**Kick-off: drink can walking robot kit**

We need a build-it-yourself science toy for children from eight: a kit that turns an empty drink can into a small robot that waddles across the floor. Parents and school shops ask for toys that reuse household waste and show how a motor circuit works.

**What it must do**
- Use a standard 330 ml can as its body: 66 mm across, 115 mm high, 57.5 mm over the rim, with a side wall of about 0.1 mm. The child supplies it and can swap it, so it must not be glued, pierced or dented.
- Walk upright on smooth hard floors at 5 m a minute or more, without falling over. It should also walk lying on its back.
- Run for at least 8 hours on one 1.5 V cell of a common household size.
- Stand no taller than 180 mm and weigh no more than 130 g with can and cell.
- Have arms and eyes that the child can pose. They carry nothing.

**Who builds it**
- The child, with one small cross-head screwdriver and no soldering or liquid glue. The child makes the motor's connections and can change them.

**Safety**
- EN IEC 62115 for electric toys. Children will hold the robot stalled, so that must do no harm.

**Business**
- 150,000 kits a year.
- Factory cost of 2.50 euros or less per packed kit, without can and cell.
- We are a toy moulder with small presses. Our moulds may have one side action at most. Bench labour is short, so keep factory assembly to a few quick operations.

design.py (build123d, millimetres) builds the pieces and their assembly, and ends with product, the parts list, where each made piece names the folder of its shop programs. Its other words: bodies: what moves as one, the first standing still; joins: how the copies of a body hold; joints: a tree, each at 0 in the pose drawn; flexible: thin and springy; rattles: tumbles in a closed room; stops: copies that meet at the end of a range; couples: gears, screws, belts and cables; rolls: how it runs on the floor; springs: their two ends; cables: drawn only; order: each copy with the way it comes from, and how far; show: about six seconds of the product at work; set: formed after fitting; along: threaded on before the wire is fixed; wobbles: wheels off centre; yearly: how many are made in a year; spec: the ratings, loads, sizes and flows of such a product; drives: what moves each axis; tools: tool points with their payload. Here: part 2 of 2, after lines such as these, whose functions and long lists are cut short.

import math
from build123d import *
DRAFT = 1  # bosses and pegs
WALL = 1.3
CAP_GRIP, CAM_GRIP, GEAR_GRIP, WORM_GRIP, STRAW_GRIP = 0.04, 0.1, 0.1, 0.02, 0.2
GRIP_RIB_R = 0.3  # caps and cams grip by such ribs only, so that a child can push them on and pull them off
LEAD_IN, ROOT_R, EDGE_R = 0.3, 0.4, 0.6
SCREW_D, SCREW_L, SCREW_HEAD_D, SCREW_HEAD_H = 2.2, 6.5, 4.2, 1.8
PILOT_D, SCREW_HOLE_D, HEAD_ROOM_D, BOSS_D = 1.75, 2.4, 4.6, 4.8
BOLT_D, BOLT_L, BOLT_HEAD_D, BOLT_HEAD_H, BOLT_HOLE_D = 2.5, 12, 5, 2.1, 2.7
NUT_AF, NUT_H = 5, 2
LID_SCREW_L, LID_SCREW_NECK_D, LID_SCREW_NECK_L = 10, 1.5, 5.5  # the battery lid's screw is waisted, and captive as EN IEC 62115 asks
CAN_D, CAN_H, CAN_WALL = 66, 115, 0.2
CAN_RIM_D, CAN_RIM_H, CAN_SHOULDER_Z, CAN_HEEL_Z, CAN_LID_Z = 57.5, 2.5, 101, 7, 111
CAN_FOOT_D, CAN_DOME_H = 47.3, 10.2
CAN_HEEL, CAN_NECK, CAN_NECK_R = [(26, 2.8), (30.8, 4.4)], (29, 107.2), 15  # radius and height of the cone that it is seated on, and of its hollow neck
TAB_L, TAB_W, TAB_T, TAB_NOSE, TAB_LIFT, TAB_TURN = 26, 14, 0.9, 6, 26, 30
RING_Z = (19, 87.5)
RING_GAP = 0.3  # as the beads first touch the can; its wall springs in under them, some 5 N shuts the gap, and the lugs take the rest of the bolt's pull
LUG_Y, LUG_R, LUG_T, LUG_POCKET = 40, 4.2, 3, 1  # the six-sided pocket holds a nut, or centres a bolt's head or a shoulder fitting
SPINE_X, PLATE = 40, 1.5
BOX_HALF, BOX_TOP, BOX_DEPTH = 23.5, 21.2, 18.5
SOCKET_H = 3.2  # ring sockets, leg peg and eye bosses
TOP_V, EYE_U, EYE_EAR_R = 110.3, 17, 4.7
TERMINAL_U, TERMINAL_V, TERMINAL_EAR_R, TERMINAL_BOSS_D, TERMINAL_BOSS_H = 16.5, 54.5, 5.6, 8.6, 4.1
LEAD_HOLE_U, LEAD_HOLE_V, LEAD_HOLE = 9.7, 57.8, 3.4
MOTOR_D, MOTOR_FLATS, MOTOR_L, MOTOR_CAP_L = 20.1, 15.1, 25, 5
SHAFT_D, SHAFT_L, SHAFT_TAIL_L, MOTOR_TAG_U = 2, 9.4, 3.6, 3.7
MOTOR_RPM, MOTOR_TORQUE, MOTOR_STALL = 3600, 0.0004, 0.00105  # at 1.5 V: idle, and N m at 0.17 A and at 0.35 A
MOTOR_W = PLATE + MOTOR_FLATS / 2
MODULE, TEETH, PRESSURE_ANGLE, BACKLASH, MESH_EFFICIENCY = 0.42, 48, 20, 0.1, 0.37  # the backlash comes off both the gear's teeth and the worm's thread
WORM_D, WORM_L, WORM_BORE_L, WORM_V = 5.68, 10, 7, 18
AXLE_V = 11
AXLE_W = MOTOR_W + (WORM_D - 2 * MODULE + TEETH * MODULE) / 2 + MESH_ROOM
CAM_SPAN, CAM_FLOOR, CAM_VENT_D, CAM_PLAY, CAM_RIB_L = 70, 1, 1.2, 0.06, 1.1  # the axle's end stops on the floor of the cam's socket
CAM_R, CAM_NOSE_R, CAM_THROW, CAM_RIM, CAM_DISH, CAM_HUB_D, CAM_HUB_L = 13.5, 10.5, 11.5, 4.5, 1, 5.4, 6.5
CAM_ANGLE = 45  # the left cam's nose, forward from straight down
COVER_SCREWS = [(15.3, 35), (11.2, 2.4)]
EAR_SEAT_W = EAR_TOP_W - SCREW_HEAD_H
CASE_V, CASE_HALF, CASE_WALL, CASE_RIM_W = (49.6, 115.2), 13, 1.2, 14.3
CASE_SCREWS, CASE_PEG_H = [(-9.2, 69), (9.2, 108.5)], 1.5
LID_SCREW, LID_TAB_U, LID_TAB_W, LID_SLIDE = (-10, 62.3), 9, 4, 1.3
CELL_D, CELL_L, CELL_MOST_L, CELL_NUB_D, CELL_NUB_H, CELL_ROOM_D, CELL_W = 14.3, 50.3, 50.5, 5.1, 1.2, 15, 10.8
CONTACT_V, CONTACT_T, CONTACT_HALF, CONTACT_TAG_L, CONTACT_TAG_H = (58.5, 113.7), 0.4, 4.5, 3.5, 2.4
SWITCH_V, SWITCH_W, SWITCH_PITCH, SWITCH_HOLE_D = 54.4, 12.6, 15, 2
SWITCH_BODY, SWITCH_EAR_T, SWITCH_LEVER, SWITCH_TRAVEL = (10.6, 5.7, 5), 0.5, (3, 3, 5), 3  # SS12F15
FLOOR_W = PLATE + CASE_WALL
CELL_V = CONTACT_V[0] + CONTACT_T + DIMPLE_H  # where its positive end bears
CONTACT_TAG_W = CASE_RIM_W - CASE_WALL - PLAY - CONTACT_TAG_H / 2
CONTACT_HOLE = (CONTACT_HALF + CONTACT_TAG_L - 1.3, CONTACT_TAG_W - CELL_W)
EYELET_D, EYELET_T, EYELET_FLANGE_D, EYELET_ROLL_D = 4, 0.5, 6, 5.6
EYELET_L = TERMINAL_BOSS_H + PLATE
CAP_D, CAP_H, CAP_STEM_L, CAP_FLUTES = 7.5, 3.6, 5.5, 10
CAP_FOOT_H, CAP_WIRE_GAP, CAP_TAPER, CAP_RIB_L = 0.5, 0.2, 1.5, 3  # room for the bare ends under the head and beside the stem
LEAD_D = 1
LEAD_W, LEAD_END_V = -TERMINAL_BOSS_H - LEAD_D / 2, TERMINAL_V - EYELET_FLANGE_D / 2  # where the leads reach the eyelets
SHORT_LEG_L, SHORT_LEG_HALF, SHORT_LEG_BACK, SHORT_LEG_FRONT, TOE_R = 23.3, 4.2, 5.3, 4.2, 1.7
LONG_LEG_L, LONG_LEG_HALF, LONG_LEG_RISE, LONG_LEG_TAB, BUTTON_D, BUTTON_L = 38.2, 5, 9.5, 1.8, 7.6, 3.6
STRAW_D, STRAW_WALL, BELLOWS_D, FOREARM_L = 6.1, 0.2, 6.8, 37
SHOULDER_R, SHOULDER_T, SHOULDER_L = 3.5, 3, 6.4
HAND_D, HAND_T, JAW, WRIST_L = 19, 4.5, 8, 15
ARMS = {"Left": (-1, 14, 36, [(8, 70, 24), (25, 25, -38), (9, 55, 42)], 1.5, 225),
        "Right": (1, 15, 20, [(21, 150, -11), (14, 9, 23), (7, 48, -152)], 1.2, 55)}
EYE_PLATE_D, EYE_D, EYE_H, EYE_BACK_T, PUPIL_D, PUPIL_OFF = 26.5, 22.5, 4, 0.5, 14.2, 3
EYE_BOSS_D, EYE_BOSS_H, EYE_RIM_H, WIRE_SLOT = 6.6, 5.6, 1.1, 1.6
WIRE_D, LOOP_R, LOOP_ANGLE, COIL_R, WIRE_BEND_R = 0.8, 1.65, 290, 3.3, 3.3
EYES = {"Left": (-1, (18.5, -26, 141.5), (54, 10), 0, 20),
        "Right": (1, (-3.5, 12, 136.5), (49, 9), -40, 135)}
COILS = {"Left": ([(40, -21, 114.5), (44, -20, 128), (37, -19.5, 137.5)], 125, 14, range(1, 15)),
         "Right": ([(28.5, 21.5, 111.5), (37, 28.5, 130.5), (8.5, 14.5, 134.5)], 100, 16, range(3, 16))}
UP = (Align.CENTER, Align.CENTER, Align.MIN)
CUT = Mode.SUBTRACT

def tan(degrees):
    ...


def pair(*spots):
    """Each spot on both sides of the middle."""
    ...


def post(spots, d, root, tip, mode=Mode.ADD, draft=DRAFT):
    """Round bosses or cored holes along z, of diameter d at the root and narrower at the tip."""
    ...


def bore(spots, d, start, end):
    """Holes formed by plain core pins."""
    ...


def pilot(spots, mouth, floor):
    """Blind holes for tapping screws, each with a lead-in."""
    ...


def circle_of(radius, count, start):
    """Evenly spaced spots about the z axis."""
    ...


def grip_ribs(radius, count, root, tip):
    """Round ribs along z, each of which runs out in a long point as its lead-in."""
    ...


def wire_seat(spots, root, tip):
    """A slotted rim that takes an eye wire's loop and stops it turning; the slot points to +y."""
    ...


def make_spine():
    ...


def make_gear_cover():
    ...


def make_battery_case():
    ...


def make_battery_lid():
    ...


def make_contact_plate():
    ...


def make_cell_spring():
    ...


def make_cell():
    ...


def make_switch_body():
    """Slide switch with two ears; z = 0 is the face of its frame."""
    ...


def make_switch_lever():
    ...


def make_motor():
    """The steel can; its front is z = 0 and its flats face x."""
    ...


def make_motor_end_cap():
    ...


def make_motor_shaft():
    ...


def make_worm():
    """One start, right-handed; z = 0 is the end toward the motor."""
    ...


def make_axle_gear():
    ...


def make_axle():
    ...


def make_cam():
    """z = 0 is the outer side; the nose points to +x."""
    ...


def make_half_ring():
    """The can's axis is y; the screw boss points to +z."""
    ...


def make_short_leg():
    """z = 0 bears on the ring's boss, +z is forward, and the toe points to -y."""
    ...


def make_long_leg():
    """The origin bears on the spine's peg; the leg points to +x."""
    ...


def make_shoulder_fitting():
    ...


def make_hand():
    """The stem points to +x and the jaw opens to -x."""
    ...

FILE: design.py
def straw_stations(name):
    """Sections along a straw as (place, diameter), from its shoulder end at the origin, heading +z."""
    _, _, plain, bellows, pitch, _ = ARMS[name]
    here = Pos(0, 0, plain)
    stations = [(Location(), STRAW_D), (here, STRAW_D)]
    for folds, angle, toward in bellows:
        quarter = Rot(0, 0, toward) * Rot(0, angle / folds / 4, 0) * Rot(0, 0, -toward)
        for k in range(2 * folds):
            here = here * quarter * Pos(0, 0, pitch / 2) * quarter
            stations.append((here, STRAW_D if k % 2 else BELLOWS_D))
    return stations + [(here * Pos(0, 0, FOREARM_L), STRAW_D)]


def bendy_straw(name):
    stations = straw_stations(name)
    with BuildPart() as straw:
        for less, mode in ((0, Mode.ADD), (STRAW_WALL, CUT)):
            for place, d in stations:
                with BuildSketch(Plane(place)):
                    Circle(d / 2 - less)
            loft(ruled=True, mode=mode, clean=False)
    return straw.part


def make_left_straw():
    return bendy_straw("Left")


def make_right_straw():
    return bendy_straw("Right")


def make_eye_plate():
    """z = 0 is the face that the eye sticks to; the boss points to -z and its slot to +y."""
    seat = -PLATE - EYE_BOSS_H
    with BuildPart() as plate:
        post([(0, 0)], EYE_PLATE_D, -PLATE, 0)
        fillet(plate.edges().group_by(Axis.Z)[-1], 0.4)
        post([(0, 0)], EYE_BOSS_D + 2 * EYE_BOSS_H * tan(DRAFT), -PLATE, seat)
        wire_seat([(0, 0)], seat, seat - EYE_RIM_H)
        pilot([(0, 0)], seat, -0.9)
    return plate.part


def make_eye_back():
    with BuildPart() as back:
        Cylinder(EYE_D / 2, EYE_BACK_T, align=UP)
    return back.part


def make_eye_dome():
    film, r = 0.25, EYE_D / 2 - 0.8
    with BuildPart() as dome:
        with BuildSketch(Plane.XZ):
            with BuildLine():
                Polyline((r, 2), (r, film), (EYE_D / 2, film), (EYE_D / 2, 0), (r - film, 0), (r - film, 2 - film / 2))
                TangentArc((0, EYE_H), (r, 2), tangent=(1, 0))
                TangentArc((0, EYE_H - film), (r - film, 2 - film / 2), tangent=(1, 0))
                Line((0, EYE_H), (0, EYE_H - film))
            make_face()
        revolve(axis=Axis.Z)
    return dome.part


def make_pupil():
    with BuildPart() as pupil:
        Cylinder(PUPIL_D / 2, 0.4, align=UP)
    return pupil.part


def eye_plane(name):
    """The face of an eye plate on the chassis: z is its gaze, x points to the right as one meets it."""
    _, centre, (turn, lift), _, _ = EYES[name]
    return Plane(Pos(centre) * Rot(0, 0, turn - 90) * Rot(90 - lift, 0, 0))


def eye_plate_place(name):
    return eye_plane(name).location * Rot(0, 0, EYES[name][3] - 90)


def wire_loop(seat):
    """A wire's loop about the seat's origin as arcs through three points, from its tip to its neck on +y."""
    neck = 2 * LOOP_R * math.sin(math.radians(60))
    on = lambda x, y, angle: seat.from_local_coords((x + LOOP_R * math.cos(math.radians(angle)), y + LOOP_R * math.sin(math.radians(angle)), 0))
    halves = [[on(0, 0, 60 - LOOP_ANGLE * k / 4) for k in quarters] for quarters in ((4, 3, 2), (2, 1, 0))]
    return halves + [[on(LOOP_R, neck, angle) for angle in (240, 210, 180)]]


def eye_wire_path(name):
    """The centre line of an eye wire on the chassis: straights as two points, arcs as three."""
    lower = Plane.YZ.offset(SPINE_X - SOCKET_H - WIRE_D / 2).shift_origin((SPINE_X - SOCKET_H - WIRE_D / 2, EYES[name][0] * EYE_U, TOP_V))
    upper = Plane(eye_plate_place(name)).offset(-PLATE - EYE_BOSS_H - WIRE_D / 2)
    controls, start, quarters, wound = COILS[name]
    corners = [lower.from_local_coords((0, 5.8, 0))]
    for k in wound:
        t = k / quarters
        a, b, c = map(Vector, controls)
        heading = (b - a) * (1 - t) + (c - b) * t
        across = Plane(a * (1 - t) ** 2 + b * 2 * t * (1 - t) + c * t * t, Vector(0, 1, 0).cross(heading), heading)
        corners.append(across.from_local_coords(Vector(COIL_R * math.sqrt(2), 0, 0).rotate(Axis.Z, start - 90 * k)))
    corners.append(upper.from_local_coords((0, 7, 0)))
    first, last = wire_loop(lower), [arc[::-1] for arc in reversed(wire_loop(upper))]
    points = [first[-1][-1], *corners, last[0][0]]
    path = list(first)
    for k, (before, corner, after) in enumerate(zip(points, points[1:], points[2:])):
        back, on = (before - corner).normalized(), (after - corner).normalized()
        half = back.get_angle(on) / 2
        room = min((before - corner).length * (0.75 if k == 0 else 0.48), (after - corner).length * (0.75 if k == len(corners) - 1 else 0.48))
        radius = math.floor(10 * min(WIRE_BEND_R, room * tan(half))) / 10
        leg, bulge = radius / tan(half), radius / math.sin(math.radians(half)) - radius
        path.append([path[-1][-1], corner + back * leg])
        path.append([corner + back * leg, corner + (back + on).normalized() * bulge, corner + on * leg])
    return path + [[path[-1][-1], last[0][0]]] + last


def eye_wire(name):
    with BuildPart() as wire:
        with BuildLine() as line:
            for points in eye_wire_path(name):
                Line(*points) if len(points) == 2 else ThreePointArc(*points)
        path = line.wire()
        with BuildSketch(Plane(path @ 0, z_dir=path % 0)):
            Circle(WIRE_D / 2)
        sweep(path=path)
    return wire.part


def make_left_eye_wire():
    return eye_wire("Left")


def make_right_eye_wire():
    return eye_wire("Right")


def make_eyelet():
    """As set: the flange bears on z = 0, and the far end is rolled over behind the spine."""
    outer, inner, flange, roll, end = EYELET_D / 2, EYELET_D / 2 - EYELET_T, EYELET_FLANGE_D / 2, EYELET_ROLL_D / 2, -EYELET_L - EYELET_T
    with BuildPart() as eyelet:
        with BuildSketch(Plane.XZ) as section:
            Polygon((inner, end), (roll, end), (roll, -EYELET_L), (outer, -EYELET_L), (outer, 0), (flange, 0), (flange, EYELET_T), (inner, EYELET_T), align=None)
            fillet(section.vertices().group_by(Axis.X)[0], 1.3 * EYELET_T)
        revolve(axis=Axis.Z)
    return eyelet.part


def make_terminal_cap():
    """z = 0 is the head's underside. The leads' bare ends pass between its feet, and the tapered stem wedges them in the eyelet between its ribs."""
    eyelet_bore = EYELET_D - 2 * EYELET_T
    with BuildPart() as cap:
        post([(0, 0)], eyelet_bore - 2 * CAP_WIRE_GAP, 0, -CAP_STEM_L, draft=CAP_TAPER)
        fillet(cap.edges().group_by(Axis.Z)[0], 0.6)
        post([(0, 0)], CAP_D, 0, CAP_H)
        fillet(cap.edges().group_by(Axis.Z)[-1], 0.5)
        post([(0, 0)], CAP_D - 2.8, CAP_H, WALL, CUT, 2)
        fillet([edge for edge in cap.edges().filter_by_position(Axis.Z, 0, WALL + 0.01).filter_by(GeomType.CIRCLE) if edge.radius < CAP_D / 3], ROOT_R)
        post(circle_of(CAP_D / 2 + 0.3, CAP_FLUTES, 180 / CAP_FLUTES), 1.4, CAP_H, 1, CUT)
        grip_ribs((eyelet_bore + CAP_GRIP) / 2 - GRIP_RIB_R, 3, 0, -CAP_RIB_L)
        post(circle_of(EYELET_FLANGE_D / 2 - EYELET_T, 3, 30), 1.2, 0, -CAP_FOOT_H, draft=10)
    return cap.part


def make_can():
    r, rim, foot = CAN_D / 2, CAN_RIM_D / 2, CAN_FOOT_D / 2
    seam = CAN_H - CAN_RIM_H
    wall = [(foot - 1.6, 3), (foot - 1, 0), (foot + 1.2, 0), *CAN_HEEL, (r, CAN_HEEL_Z - 0.6), (r, CAN_SHOULDER_Z), CAN_NECK, (rim - 0.7, seam - 1.2), (rim - 0.7, CAN_H - 0.3),
            (rim - 1.3, CAN_H - 0.3), (rim - 2.2, CAN_LID_Z - 2), (rim - 3.6, CAN_LID_Z - 2), (rim - 4.2, CAN_LID_Z)]
    with BuildPart() as can:
        with BuildSketch(Plane.XZ) as section:
            with BuildLine():
                Polyline(*wall, *[(-x, z) for x, z in reversed(wall)])
                ThreePointArc(wall[0], (0, CAN_DOME_H), (-wall[0][0], wall[0][1]))
            make_face()
            fillet([p for p in section.vertices() if CAN_HEEL_Z - 3 < p.Y < seam and abs(p.X) > rim - 1 and not math.isclose(p.Y, CAN_NECK[1])], 2)
            fillet([p for p in section.vertices() if math.isclose(p.Y, CAN_NECK[1])], CAN_NECK_R)
            fillet([p for p in section.vertices() if p.Y < 1], 1)
            offset(amount=-CAN_WALL, kind=Kind.INTERSECTION, mode=CUT)
            split(bisect_by=Plane.YZ)
        revolve(axis=Axis.Z)
        with BuildSketch(Plane.XZ):  # the double seam
            with Locations((rim - 0.7, CAN_H - CAN_RIM_H / 2)):
                RectangleRounded(1.4, CAN_RIM_H, 0.5)
        revolve(axis=Axis.Z)
        lid = Plane.XY.offset(CAN_LID_Z).rotated((0, 0, TAB_TURN))
        with BuildSketch(lid):  # the drinking hole
            with Locations((-11.5, 0)):
                Ellipse(8.5, 11)
        extrude(amount=1, both=True, mode=CUT)
        with BuildSketch(lid):  # the bead round hole and tab
            SlotOverall(46, 29)
            SlotOverall(43.6, 26.6, mode=CUT)
        extrude(amount=0.4)
        with BuildSketch(Plane(lid.location * Pos(0, 0, 0.6) * Rot(0, -TAB_LIFT, 0))) as tab:  # the pull tab, left raised
            with Locations((TAB_L / 2 - TAB_NOSE, 0)):
                RectangleRounded(TAB_L, TAB_W, 5.5)
            with Locations((TAB_L - TAB_NOSE - 5.8, 0)):
                RectangleRounded(8, TAB_W - 3.6, 3.5, mode=CUT)
            with Locations((4.8, 0)):
                RectangleRounded(5, TAB_W - 5, 2.2, mode=CUT)
        extrude(amount=TAB_T)
        post([(0, 0)], 3.6, CAN_LID_Z - CAN_WALL / 2, CAN_LID_Z + 2, draft=0)
    return can.part


def pan_screw(d, length, head_d, head_h, point):
    with BuildPart() as screw:
        with BuildSketch(Plane.XZ):
            with BuildLine():
                Polyline((head_d * 0.3, head_h), (0, head_h), (0, -length), (point[0], -length), (d / 2, point[1] - length), (d / 2, 0), (head_d / 2, 0), (head_d / 2, head_h / 2))
                TangentArc((head_d / 2, head_h / 2), (head_d * 0.3, head_h), tangent=(0, 1))
            make_face()
        revolve(axis=Axis.Z)
        for turn in (0, 90):  # the cross recess
            with BuildSketch(Plane.XZ.rotated((0, 0, turn))):
                Polygon((-0.3, head_h * 0.3), (0.3, head_h * 0.3), (head_d * 0.28, head_h), (-head_d * 0.28, head_h), align=None)
            extrude(amount=0.25, both=True, mode=CUT)
    return screw.part


def make_screw():
    return pan_screw(SCREW_D, SCREW_L, SCREW_HEAD_D, SCREW_HEAD_H, (0.2, 1.76))


def make_lid_screw():
    with BuildPart() as screw:
        add(pan_screw(SCREW_D, LID_SCREW_L, SCREW_HEAD_D, SCREW_HEAD_H, (SCREW_D / 2 - LEAD_IN, 0.5)))
        bore([(0, 0)], SCREW_HOLE_D, 0, -LID_SCREW_NECK_L)
        post([(0, 0)], LID_SCREW_NECK_D, 0, -LID_SCREW_NECK_L, draft=0)
    return screw.part


def make_clamp_bolt():
    return pan_screw(BOLT_D, BOLT_L, BOLT_HEAD_D, BOLT_HEAD_H, (BOLT_D / 2 - 0.3, 0.3))


def make_clamp_nut():
    with BuildPart() as nut:
        with BuildSketch():
            RegularPolygon(NUT_AF / 2, 6, major_radius=False, rotation=30)
            Circle(BOLT_D / 2, mode=CUT)
        extrude(amount=NUT_H)
    return nut.part


# The robot stands on the toe of the short leg, the left cam's nose and the right cam's heel.
AXLE_X = SPINE_X + AXLE_W
NOSE = Vector(AXLE_X, CAM_RIM - CAM_SPAN / 2, AXLE_V) + Vector(0, 0, -CAM_THROW).rotate(Axis.Y, CAM_ANGLE) - Vector(0, 0, CAM_NOSE_R)
HEEL = Vector(AXLE_X, CAM_SPAN / 2 - 0.4, AXLE_V - CAM_R)
TOE = Vector(SHORT_LEG_BACK - SPINE_X, 0, RING_Z[0] - SHORT_LEG_L)
FLOOR_NORMAL = (NOSE - TOE).cross(HEEL - TOE).normalized()
CHASSIS = Plane(TOE, Vector(0, 1, 0).cross(FLOOR_NORMAL), FLOOR_NORMAL).location.inverse()
CHASSIS = Pos(TOE.X, 0, 0) * CHASSIS
BACK = CHASSIS * Plane.YZ.offset(SPINE_X).location
FORWARD = Rot(0, 180, 0)  # on the spine: turned to face the can
MOTOR = BACK * Plane((0, BOX_TOP, MOTOR_W), (0, 0, 1), (0, -1, 0)).location
AXLE = CHASSIS * Plane((AXLE_X, 0, AXLE_V), (1, 0, 0), (0, 1, 0)).location * Rot(0, 0, 90 + CAM_ANGLE)
LUG_X = RING_GAP / 2 + LUG_T


def ring_place(z, way):
    """A frame at the middle of a clamp whose z points rearward (1) or forward (-1)."""
    return CHASSIS * Plane((0, 0, z), (0, way, 0), (way, 0, 0)).location


def shoulder_place(name):
    side, droop = ARMS[name][:2]
    return CHASSIS * Plane((-LUG_X - SHOULDER_T / 2, side * LUG_Y, RING_Z[1]), Vector(0, side, 0).rotate(Axis.X, -side * droop), (-1, 0, 0)).location


def straw_place(name):
    return shoulder_place(name) * Plane((SHOULDER_L, 0, 0), (0, 0, 1), (1, 0, 0)).location


def hand_place(name):
    return straw_place(name) * straw_stations(name)[-1][0] * Pos(0, 0, WRIST_L) * Rot(0, 0, ARMS[name][5]) * Rot(0, 90, 0)


def contact_place(back, way):
    return BACK * Plane((0, back, CELL_W), (-way, 0, 0), (0, way, 0)).location


def at(place, *point):
    """A point of a placed frame, in the product's coordinates."""
    return [round(c, 3) for c in (place * Pos(*point or (0, 0, 0))).position]


def along(place, *direction):
    """A direction of a placed frame, in the product's coordinates."""
    return [round(c, 5) for c in ((place * Pos(*direction)).position - place.position).normalized()]


if __name__ == "__main__":
    half_ring, screw, bolt, nut = make_half_ring(), make_screw(), make_clamp_bolt(), make_clamp_nut()
    cam, contact, eyelet, cap = make_cam(), make_contact_plate(), make_eyelet(), make_terminal_cap()
    fitting, hand = make_shoulder_fitting(), make_hand()
    eye_plate, eye_back, eye_dome, pupil = make_eye_plate(), make_eye_back(), make_eye_dome(), make_pupil()
    terminals = [BACK * Pos(u, v, -TERMINAL_BOSS_H) * FORWARD for u, v in pair((TERMINAL_U, TERMINAL_V))]
    short_leg = ring_place(RING_Z[0], -1) * Pos(0, 0, SPINE_X)
    eyes = {name: CHASSIS * eye_plate_place(name) for name in EYES}
    assembly = Compound(children=[
        BACK * make_spine(),  # Spine-1
        BACK * make_gear_cover(),  # Gear cover-1
        BACK * make_battery_case(),  # Battery case-1
        BACK * make_battery_lid(),  # Battery lid-1
        *[contact_place(back, way) * contact for back, way in zip(CONTACT_V, (1, -1))],  # Contact plate
        contact_place(CONTACT_V[1], -1) * Pos(0, 0, CONTACT_T) * make_cell_spring(),  # Cell spring-1
        BACK * Pos(0, CELL_V + CELL_L, CELL_W) * Rot(90, 0, 0) * make_cell(),  # Cell-1
        BACK * Pos(0, SWITCH_V, SWITCH_W) * make_switch_body(),  # Switch body-1
        BACK * Pos(-SWITCH_TRAVEL / 2, SWITCH_V, SWITCH_W) * make_switch_lever(),  # Switch lever-1
        *[place * eyelet for place in terminals],  # Eyelet
        *[place * Pos(0, 0, EYELET_T + CAP_FOOT_H) * Rot(0, 0, 180) * cap for place in terminals],  # Terminal cap
        MOTOR * make_motor(),  # Motor-1
        MOTOR * make_motor_end_cap(),  # Motor end cap-1
        MOTOR * make_motor_shaft(),  # Motor shaft-1
        MOTOR * Pos(0, 0, BOX_TOP - WORM_V) * make_worm(),  # Worm-1
        AXLE * make_axle(),  # Axle-1
        AXLE * make_axle_gear(),  # Axle gear-1
        AXLE * Pos(0, 0, -CAM_SPAN / 2) * cam,  # Cam-1
        AXLE * Pos(0, 0, CAM_SPAN / 2) * Rot(0, 180, 0) * cam,  # Cam-2
        *[ring_place(z, way) * half_ring for way in (1, -1) for z in RING_Z],  # Half ring
        CHASSIS * make_can(),  # Can-1
        *[ring_place(z, -1) * Pos(-side * LUG_Y, 0, LUG_X + seat) * bolt for z, seat in zip(RING_Z, (-LUG_POCKET, SHOULDER_T)) for side in (-1, 1)],  # Clamp bolt
        *[ring_place(z, 1) * Pos(side * LUG_Y, 0, LUG_X - LUG_POCKET) * nut for z in RING_Z for side in (-1, 1)],  # Clamp nut
        short_leg * make_short_leg(),  # Short leg-1
        CHASSIS * Pos(SPINE_X - SOCKET_H, 0, TOP_V) * make_long_leg(),  # Long leg-1
        *[shoulder_place(name) * fitting for name in ARMS],  # Shoulder fitting
        straw_place("Left") * make_left_straw(),  # Left straw-1
        straw_place("Right") * make_right_straw(),  # Right straw-1
        *[hand_place(name) * hand for name in ARMS],  # Hand
        CHASSIS * make_left_eye_wire(),  # Left eye wire-1
        CHASSIS * make_right_eye_wire(),  # Right eye wire-1
        *[place * eye_plate for place in eyes.values()],  # Eye plate
        *[place * eye_back for place in eyes.values()],  # Eye back
        *[place * Pos(0, 0, EYE_BACK_T) * eye_dome for place in eyes.values()],  # Eye dome
        *[CHASSIS * eye_plane(name).location * Rot(0, 0, EYES[name][4]) * Pos(PUPIL_OFF, 0, EYE_BACK_T) * pupil for name in EYES],  # Pupil
        *[BACK * Pos(0, v, PLATE) * screw for v in RING_Z],  # Screw
        *[BACK * Pos(u, v, FLOOR_W + CASE_PEG_H) * screw for u, v in CASE_SCREWS],  # Screw
        *[BACK * Pos(u, v, EAR_SEAT_W) * screw for u, v in pair(*COVER_SCREWS)],  # Screw
        BACK * Pos(0, TOP_V, -SOCKET_H - LONG_LEG_TAB) * FORWARD * screw,  # Screw-9
        *[place * Pos(0, 0, -PLATE - EYE_BOSS_H - WIRE_D) * FORWARD * screw for place in eyes.values()],  # Screw
        *[BACK * Pos(u, v, -SOCKET_H - WIRE_D) * FORWARD * screw for u, v in pair((EYE_U, TOP_V))],  # Screw
        short_leg * Pos(0, 0, PLATE) * screw,  # Screw-14
        BACK * Pos(*LID_SCREW, CASE_RIM_W + CASE_WALL) * make_lid_screw(),  # Lid screw-1
    ])


SMOKED, CLEAR = "#45494b plastic", "clear"
MOTOR_UNIT = "small brushed DC motor 130, 1.5 V, 3600 rpm, 0.35 A stalled, knurled shaft"
SWITCH_UNIT = "slide switch SS12F15, SPDT with ears, 15 mm hole pitch, lever 5, 50 V 0.5 A"
EYE_UNIT = "self-adhesive moving eye 22 mm"
REAR, FRONT = along(CHASSIS, 1, 0, 0), along(CHASSIS, -1, 0, 0)
# Until the fitting meets the can; below -80 the straw already lies on the can and is bent aside
SHOULDER_RANGE = {"Left": [-96, 122], "Right": [-94, 123]}


def moulded(folder, finish=SMOKED, material="ABS"):
    return {"folder": folder, "material": material, "finish": finish}


def lead(colour, *points):
    """A lead along the spine, through points given as u, v, w and a direction."""
    return {"d": LEAD_D, "finish": f"{colour} plastic", "through": [["frame", at(BACK, *p[:3]), along(BACK, *p[3:])] for p in points]}


def battery_tail(side):
    """A battery lead from the case's floor, through the spine, and round to the rim of its eyelet."""
    return [(side * (LEAD_HOLE_U - 0.1), LEAD_HOLE_V + 0.4, 1.2, 0, 0, -1), (side * 9.6, 52.5, LEAD_W, 0, -1, 0), (side * 9.3, 49.5, LEAD_W, 0, -1, 0),
            (side * 12.6, 46.2, LEAD_W, side, 0, 0), (side * 15.9, 49.5, LEAD_W, 0, 1, 0), (side * 15.9, LEAD_END_V, LEAD_W, 0, 1, 0)]


def motor_lead(side):
    """From a solder tag of the motor, through the spine's window, to the rim of an eyelet."""
    return [(side * MOTOR_TAG_U, BOX_TOP + MOTOR_L - MOTOR_CAP_L / 2, 0, 0, 0, -1), (side * 9, 43, LEAD_W, side, -0.15, 0), (side * 13, 42.8, LEAD_W, side, 0, 0),
            (side * 17.2, 47, LEAD_W, 0, 1, 0), (side * 17.2, LEAD_END_V, LEAD_W, 0, 1, 0)]


def elbow(name):
    stations = straw_stations(name)
    folds, _, toward = ARMS[name][3][0]
    place = straw_place(name) * stations[1 + 2 * folds][0]
    return {"name": f"{name.lower()} elbow", "type": "hinge", "on": f"{name.lower()} arm", "moves": f"{name.lower()} hand", "at": at(place),
            "axis": along(place, -math.sin(math.radians(toward)), math.cos(math.radians(toward)), 0), "range": [-90, 10], "flexes": f"{name} straw-1"}


def shoulder(name, k):
    return {"name": f"{name.lower()} shoulder", "type": "hinge", "on": "frame", "moves": f"{name.lower()} arm", "at": at(shoulder_place(name)),
            "axis": along(CHASSIS, ARMS[name][0], 0, 0), "range": SHOULDER_RANGE[name], "holds_by": [f"Shoulder fitting-{k}", "Half ring-4"]}


def stalk(name):
    return {"name": f"{name.lower()} stalk", "type": "hinge", "on": "frame", "moves": f"{name.lower()} eye", "at": at(CHASSIS, *COILS[name][0][0]),
            "axis": along(CHASSIS, 0, 1, 0), "range": [-6, 14], "flexes": f"{name} eye wire-1"}


def put(copies, way, travel):
    return {"put": copies if isinstance(copies, list) else [copies], "from": way, "travel": travel}


def eye_steps(name, k):
    place = CHASSIS * eye_plate_place(name)
    return {"group": f"{name.lower()} eye", "steps": [
        {"put": [f"Eye plate-{k}"]}, put(f"{name} eye wire-1", along(place, 0, 0, -1), 15), put(f"Screw-{9 + k}", along(place, 0, 0, -1), 12),
        put([f"Eye back-{k}", f"Pupil-{k}", f"Eye dome-{k}"], along(place, 0, 0, 1), 15)]}


product = {
    "name": "Tin can robot",
    "yearly": 150000,
    "pieces": {
        "Spine": moulded("spine"),
        "Gear cover": moulded("gear_cover"),
        "Battery case": {**moulded("battery_case", CLEAR), "set": True},
        "Battery lid": moulded("battery_lid", CLEAR),
        "Half ring": moulded("half_ring", CLEAR),
        "Terminal cap": moulded("terminal_cap", CLEAR),
        "Cam": moulded("cam"),
        "Short leg": moulded("short_leg"),
        "Long leg": moulded("long_leg"),
        "Shoulder fitting": moulded("shoulder_fitting"),
        "Hand": moulded("hand"),
        "Eye plate": moulded("eye_plate"),
        "Worm": moulded("worm", "white plastic", "acetal (POM)"),
        "Axle gear": moulded("axle_gear", "#eeeae0 plastic", "PA6"),
        "Axle": {"folder": "axle", "material": "steel C45", "finish": "nickel"},
        "Contact plate": {"folder": "contact_plate", "material": "steel DC01", "finish": "nickel"},
        "Cell spring": {"folder": "cell_spring", "material": "spring steel", "finish": "nickel"},
        "Left eye wire": {"folder": "left_eye_wire", "material": "cold-heading steel C10C", "finish": "nickel", "flexible": True},
        "Right eye wire": {"folder": "right_eye_wire", "material": "cold-heading steel C10C", "finish": "nickel", "flexible": True},
        "Left straw": {"bought": "bendy drinking straw 6 mm, trimmed to 136", "material": "PP", "finish": "#0f6fd0 plastic", "grams": 0.6, "flexible": True},
        "Right straw": {"bought": "bendy drinking straw 6 mm, trimmed to 107", "material": "PP", "finish": "#0f6fd0 plastic", "grams": 0.5, "flexible": True},
        "Eye back": {"bought": EYE_UNIT, "material": "PS", "finish": "white plastic", "grams": 0.2},
        "Eye dome": {"bought": EYE_UNIT, "material": "PET", "finish": CLEAR, "grams": 0.15},
        "Pupil": {"bought": EYE_UNIT, "material": "PS", "finish": "black plastic", "grams": 0.07, "rattles": True},
        "Motor": {"bought": MOTOR_UNIT, "material": "steel", "finish": "zinc steel", "grams": 15},
        "Motor end cap": {"bought": MOTOR_UNIT, "material": "PA6", "finish": "white plastic", "grams": 1.2},
        "Motor shaft": {"bought": MOTOR_UNIT, "material": "steel", "finish": "steel", "grams": 0.9},
        "Switch body": {"bought": SWITCH_UNIT, "material": "steel", "finish": "blackened steel", "grams": 0.8},
        "Switch lever": {"bought": SWITCH_UNIT, "material": "acetal (POM)", "finish": "black plastic", "grams": 0.06},
        "Cell": {"bought": "CELL AA", "finish": "dark grey paint", "grams": 23},
        "Can": {"bought": "empty 330 ml drink can, 66 x 115", "material": "aluminium", "finish": "aluminium", "grams": 13},
        "Eyelet": {"bought": "tubular rivet 4 x 0.5 x 8, DIN 7340, brass, nickel plated, grips 5.6", "material": "brass", "finish": "nickel", "grams": 0.45, "set": True},
        "Screw": {"bought": "TAPPING 2.2x6.5"},
        "Lid screw": {"bought": "captive pan-head tapping screw 2.2 x 10, cross recess, thread 4.5 long", "material": "steel", "finish": "zinc steel", "grams": 0.35,
                      "threads": [{"male": True, "d": SCREW_D, "pitch": -0.8, "from": [0, 0, -LID_SCREW_NECK_L], "to": [0, 0, -LID_SCREW_L]}]},
        "Clamp bolt": {"bought": "ISO7045 M2.5x12"},
        "Clamp nut": {"bought": "ISO4032 M2.5"},
    },

    "bodies": {
        "frame": ["Spine-1"],
        "axle": ["Axle-1", "Axle gear-1", "Cam-1", "Cam-2"],
        "rotor": ["Motor shaft-1", "Worm-1"],
        "switch": ["Switch lever-1"],
        "left arm": ["Shoulder fitting-1", "Left straw-1"],
        "right arm": ["Shoulder fitting-2", "Right straw-1"],
        "left hand": ["Hand-1"],
        "right hand": ["Hand-2"],
        "left eye": ["Eye plate-1", "Eye back-1", "Eye dome-1", "Pupil-1", "Screw-10"],
        "right eye": ["Eye plate-2", "Eye back-2", "Eye dome-2", "Pupil-2", "Screw-11"],
    },
    # The hexagon turns gear and cams, and a knurl the worm; barbs hold the contact plates and the straws; ribs hold the cams (some 35 N) and the caps (25 N with the leads).
    "joins": [
        ["Axle gear-1", "Axle-1", "press"], ["Cam-1", "Axle-1", "press"], ["Cam-2", "Axle-1", "press"], ["Worm-1", "Motor shaft-1", "press"],
        ["Battery case-1", "Switch body-1", "stake"], ["Cell spring-1", "Contact plate-2", "solder"],
        ["Contact plate-1", "Battery case-1", "press"], ["Contact plate-2", "Battery case-1", "press"],
        ["Half ring-1", "Can-1", "clamp"], ["Half ring-2", "Can-1", "clamp"],
        *[join for k, name in enumerate(ARMS, 1) for join in (
            [f"Eyelet-{k}", "Spine-1", "stake"], [f"Terminal cap-{k}", f"Eyelet-{k}", "press"], [f"Eye back-{k}", f"Eye plate-{k}", "glue"],
            [f"{name} straw-1", f"Shoulder fitting-{k}", "press"], [f"Hand-{k}", f"{name} straw-1", "press"])],
    ],
    "joints": [
        {"name": "walk", "type": "hinge", "on": "frame", "moves": "axle", "at": at(AXLE), "axis": along(CHASSIS, 0, -1, 0)},
        {"name": "motor", "type": "hinge", "on": "frame", "moves": "rotor", "at": at(MOTOR), "axis": along(CHASSIS, 0, 0, 1)},
        {"name": "switch", "type": "slide", "on": "frame", "moves": "switch", "at": at(BACK, 0, SWITCH_V, SWITCH_W), "axis": along(BACK, 1, 0, 0), "range": [0, SWITCH_TRAVEL]},
        *[shoulder(name, k) for k, name in enumerate(ARMS, 1)],
        *[elbow(name) for name in ARMS],
        *[stalk(name) for name in EYES],
    ],
    "stops": [{"joint": "switch", "at": end, "between": ["Switch lever-1", "Switch body-1"]} for end in (0, SWITCH_TRAVEL)],
    "couples": [{"follows": "motor", "drive": "walk", "ratio": TEETH, "between": ["Worm-1", "Axle gear-1"]}],
    "drives": [{"joint": "walk", "by": ["Motor-1", "Motor shaft-1"], "rated": MOTOR_TORQUE * TEETH * MESH_EFFICIENCY,
                "peak": MOTOR_STALL * TEETH * MESH_EFFICIENCY, "speed": MOTOR_RPM * 6 / TEETH, "brake": False}],
    "tools": [{"on": f"Hand-{k}", "at": at(hand_place(name)), "payload_kg": 0} for k, name in enumerate(ARMS, 1)],  # the hands are ornaments
    "rolls": {"along": [-1, 0, 0], "wheels": [["walk", "Cam-1"], ["walk", "Cam-2"]], "driven_by": "walk", "wobbles": True},
    "springs": [{"copy": "Cell spring-1", "from": ["frame", at(BACK, 0, CONTACT_V[1] - CONTACT_T, CELL_W)], "to": ["frame", at(BACK, 0, CELL_V + CELL_L, CELL_W)]}],
    # One rail: the AA cell, 1.5 V, 0.17 A running and 0.35 A stalled; no board, sensor, brake or fuse. The slide switch is the only stop.
    # Cell plus - positive plate - red lead - left eyelet - black motor lead - motor - red motor lead - right eyelet
    # - black lead - switch - black lead - negative plate - spring - cell minus. The leads are 28 AWG, good for 1 A.
    "cables": [
        lead("black", (CONTACT_HOLE[0], CONTACT_V[1] - CONTACT_T, CONTACT_TAG_W, 0.4, -1, 0), (10.1, 104, 10.5, 0, -1, 0), (10.1, 63, 8, 0, -1, -0.2),
             (6.2, SWITCH_V + 2.2, 6.4, -0.82, -0.57, 0), (SWITCH_TRAVEL + 0.25, SWITCH_V + 0.2, 6.4, -0.82, -0.57, 0)),
        lead("black", (0.2, SWITCH_V + 0.7, 4.7, 0.8, 0.6, 0), (3, SWITCH_V + 1.6, 4.7, 1, 0.1, 0), (6.2, SWITCH_V + 2.2, 4.7, 0.9, 0.35, 0), *battery_tail(1)),
        lead("red", (-CONTACT_HOLE[0], CONTACT_V[0] - LEAD_D / 2, CONTACT_TAG_W, -0.5, 0, -0.85), (-9.6, LEAD_HOLE_V + 0.2, 4.5, 0, 0, -1), *battery_tail(-1)),
        lead("red", *motor_lead(1)),
        lead("black", *motor_lead(-1)),
    ],
    "order": [
        {"put": ["Spine-1"]},
        put(["Eyelet-1", "Eyelet-2"], FRONT, 15),
        put(["Half ring-1", "Half ring-2"], FRONT, 20),
        put(["Screw-1", "Screw-2"], REAR, 30),
        # The factory solders the leads to plates and switch on the bench, and lays them into the case as one harness
        {"group": "negative contact", "steps": [{"put": ["Contact plate-2"]}, put("Cell spring-1", along(CHASSIS, 0, 0, -1), 10)]},
        {"group": "battery case", "steps": [
            {"put": ["Battery case-1"]}, put("Contact plate-1", REAR, 20), put("@negative contact", REAR, 20), put(["Switch body-1", "Switch lever-1"], REAR, 20)]},
        put("@battery case", REAR, 25),
        put(["Screw-3", "Screw-4"], REAR, 25),
        {"group": "motor", "steps": [{"put": ["Motor-1", "Motor end cap-1", "Motor shaft-1"]}, put("Worm-1", along(CHASSIS, 0, 0, -1), 12)]},
        put("@motor", REAR, 30),
        # The gear is pressed to the axle's middle against a stop in the press's nest
        {"group": "axle", "steps": [{"put": ["Axle-1"]}, put("Axle gear-1", along(CHASSIS, 0, 1, 0), 45)]},
        put("@axle", REAR, 25),
        put("Gear cover-1", REAR, 40),
        put([f"Screw-{k}" for k in (5, 6, 7, 8)], REAR, 35),
        put("Cam-1", along(CHASSIS, 0, -1, 0), 15),
        put("Cam-2", along(CHASSIS, 0, 1, 0), 15),
        put(["Terminal cap-1", "Terminal cap-2"], FRONT, 15),
        {"put": ["Long leg-1"], "path": [[1.5 * c for c in FRONT], [20 * c for c in along(CHASSIS, 0, 0, 1)]]},
        put("Screw-9", FRONT, 15),
        *[step for k, name in enumerate(EYES, 1) for step in (eye_steps(name, k), {"put": [f"@{name.lower()} eye"], "path": [[1.5 * c for c in FRONT], [30 * c for c in along(CHASSIS, 0, 0, 1)]]})],
        put(["Screw-12", "Screw-13"], FRONT, 15),
        put("Can-1", FRONT, 80),
        put(["Half ring-3", "Half ring-4"], FRONT, 45),
        put(["Shoulder fitting-1", "Shoulder fitting-2"], FRONT, 15),
        put([f"Clamp bolt-{k}" for k in (1, 2, 3, 4)], FRONT, 20),
        put([f"Clamp nut-{k}" for k in (1, 2, 3, 4)], REAR, 12),
        put("Short leg-1", FRONT, 15),
        put("Screw-14", FRONT, 15),
        *[step for k, name in enumerate(ARMS, 1) for step in (put(f"{name} straw-1", along(straw_place(name), 0, 0, 1), 15), put(f"Hand-{k}", along(hand_place(name), -1, 0, 0), 15))],
        put("Cell-1", REAR, 25),
        {"put": ["Battery lid-1"], "path": [[LID_SLIDE * c for c in along(CHASSIS, 0, 0, -1)], [20 * c for c in REAR]]},
        put("Lid screw-1", REAR, 15),
    ],
    "show": [
        {"move": {"left shoulder": 30, "right shoulder": 30, "left elbow": -20, "right elbow": -20}, "seconds": 1},
        {"move": {"switch": SWITCH_TRAVEL}, "seconds": 0.4},
        *[{"move": {"walk": 180 * k, "left stalk": nod, "right stalk": 6 - nod}, "seconds": 0.6, "steady": True} for k, nod in enumerate([10, -4] * 3, 1)],
        {"move": {"switch": 0, "left stalk": 0, "right stalk": 0}, "seconds": 0.4},
    ],
    "spec": {"grams": 110, "volts": 1.5},
}
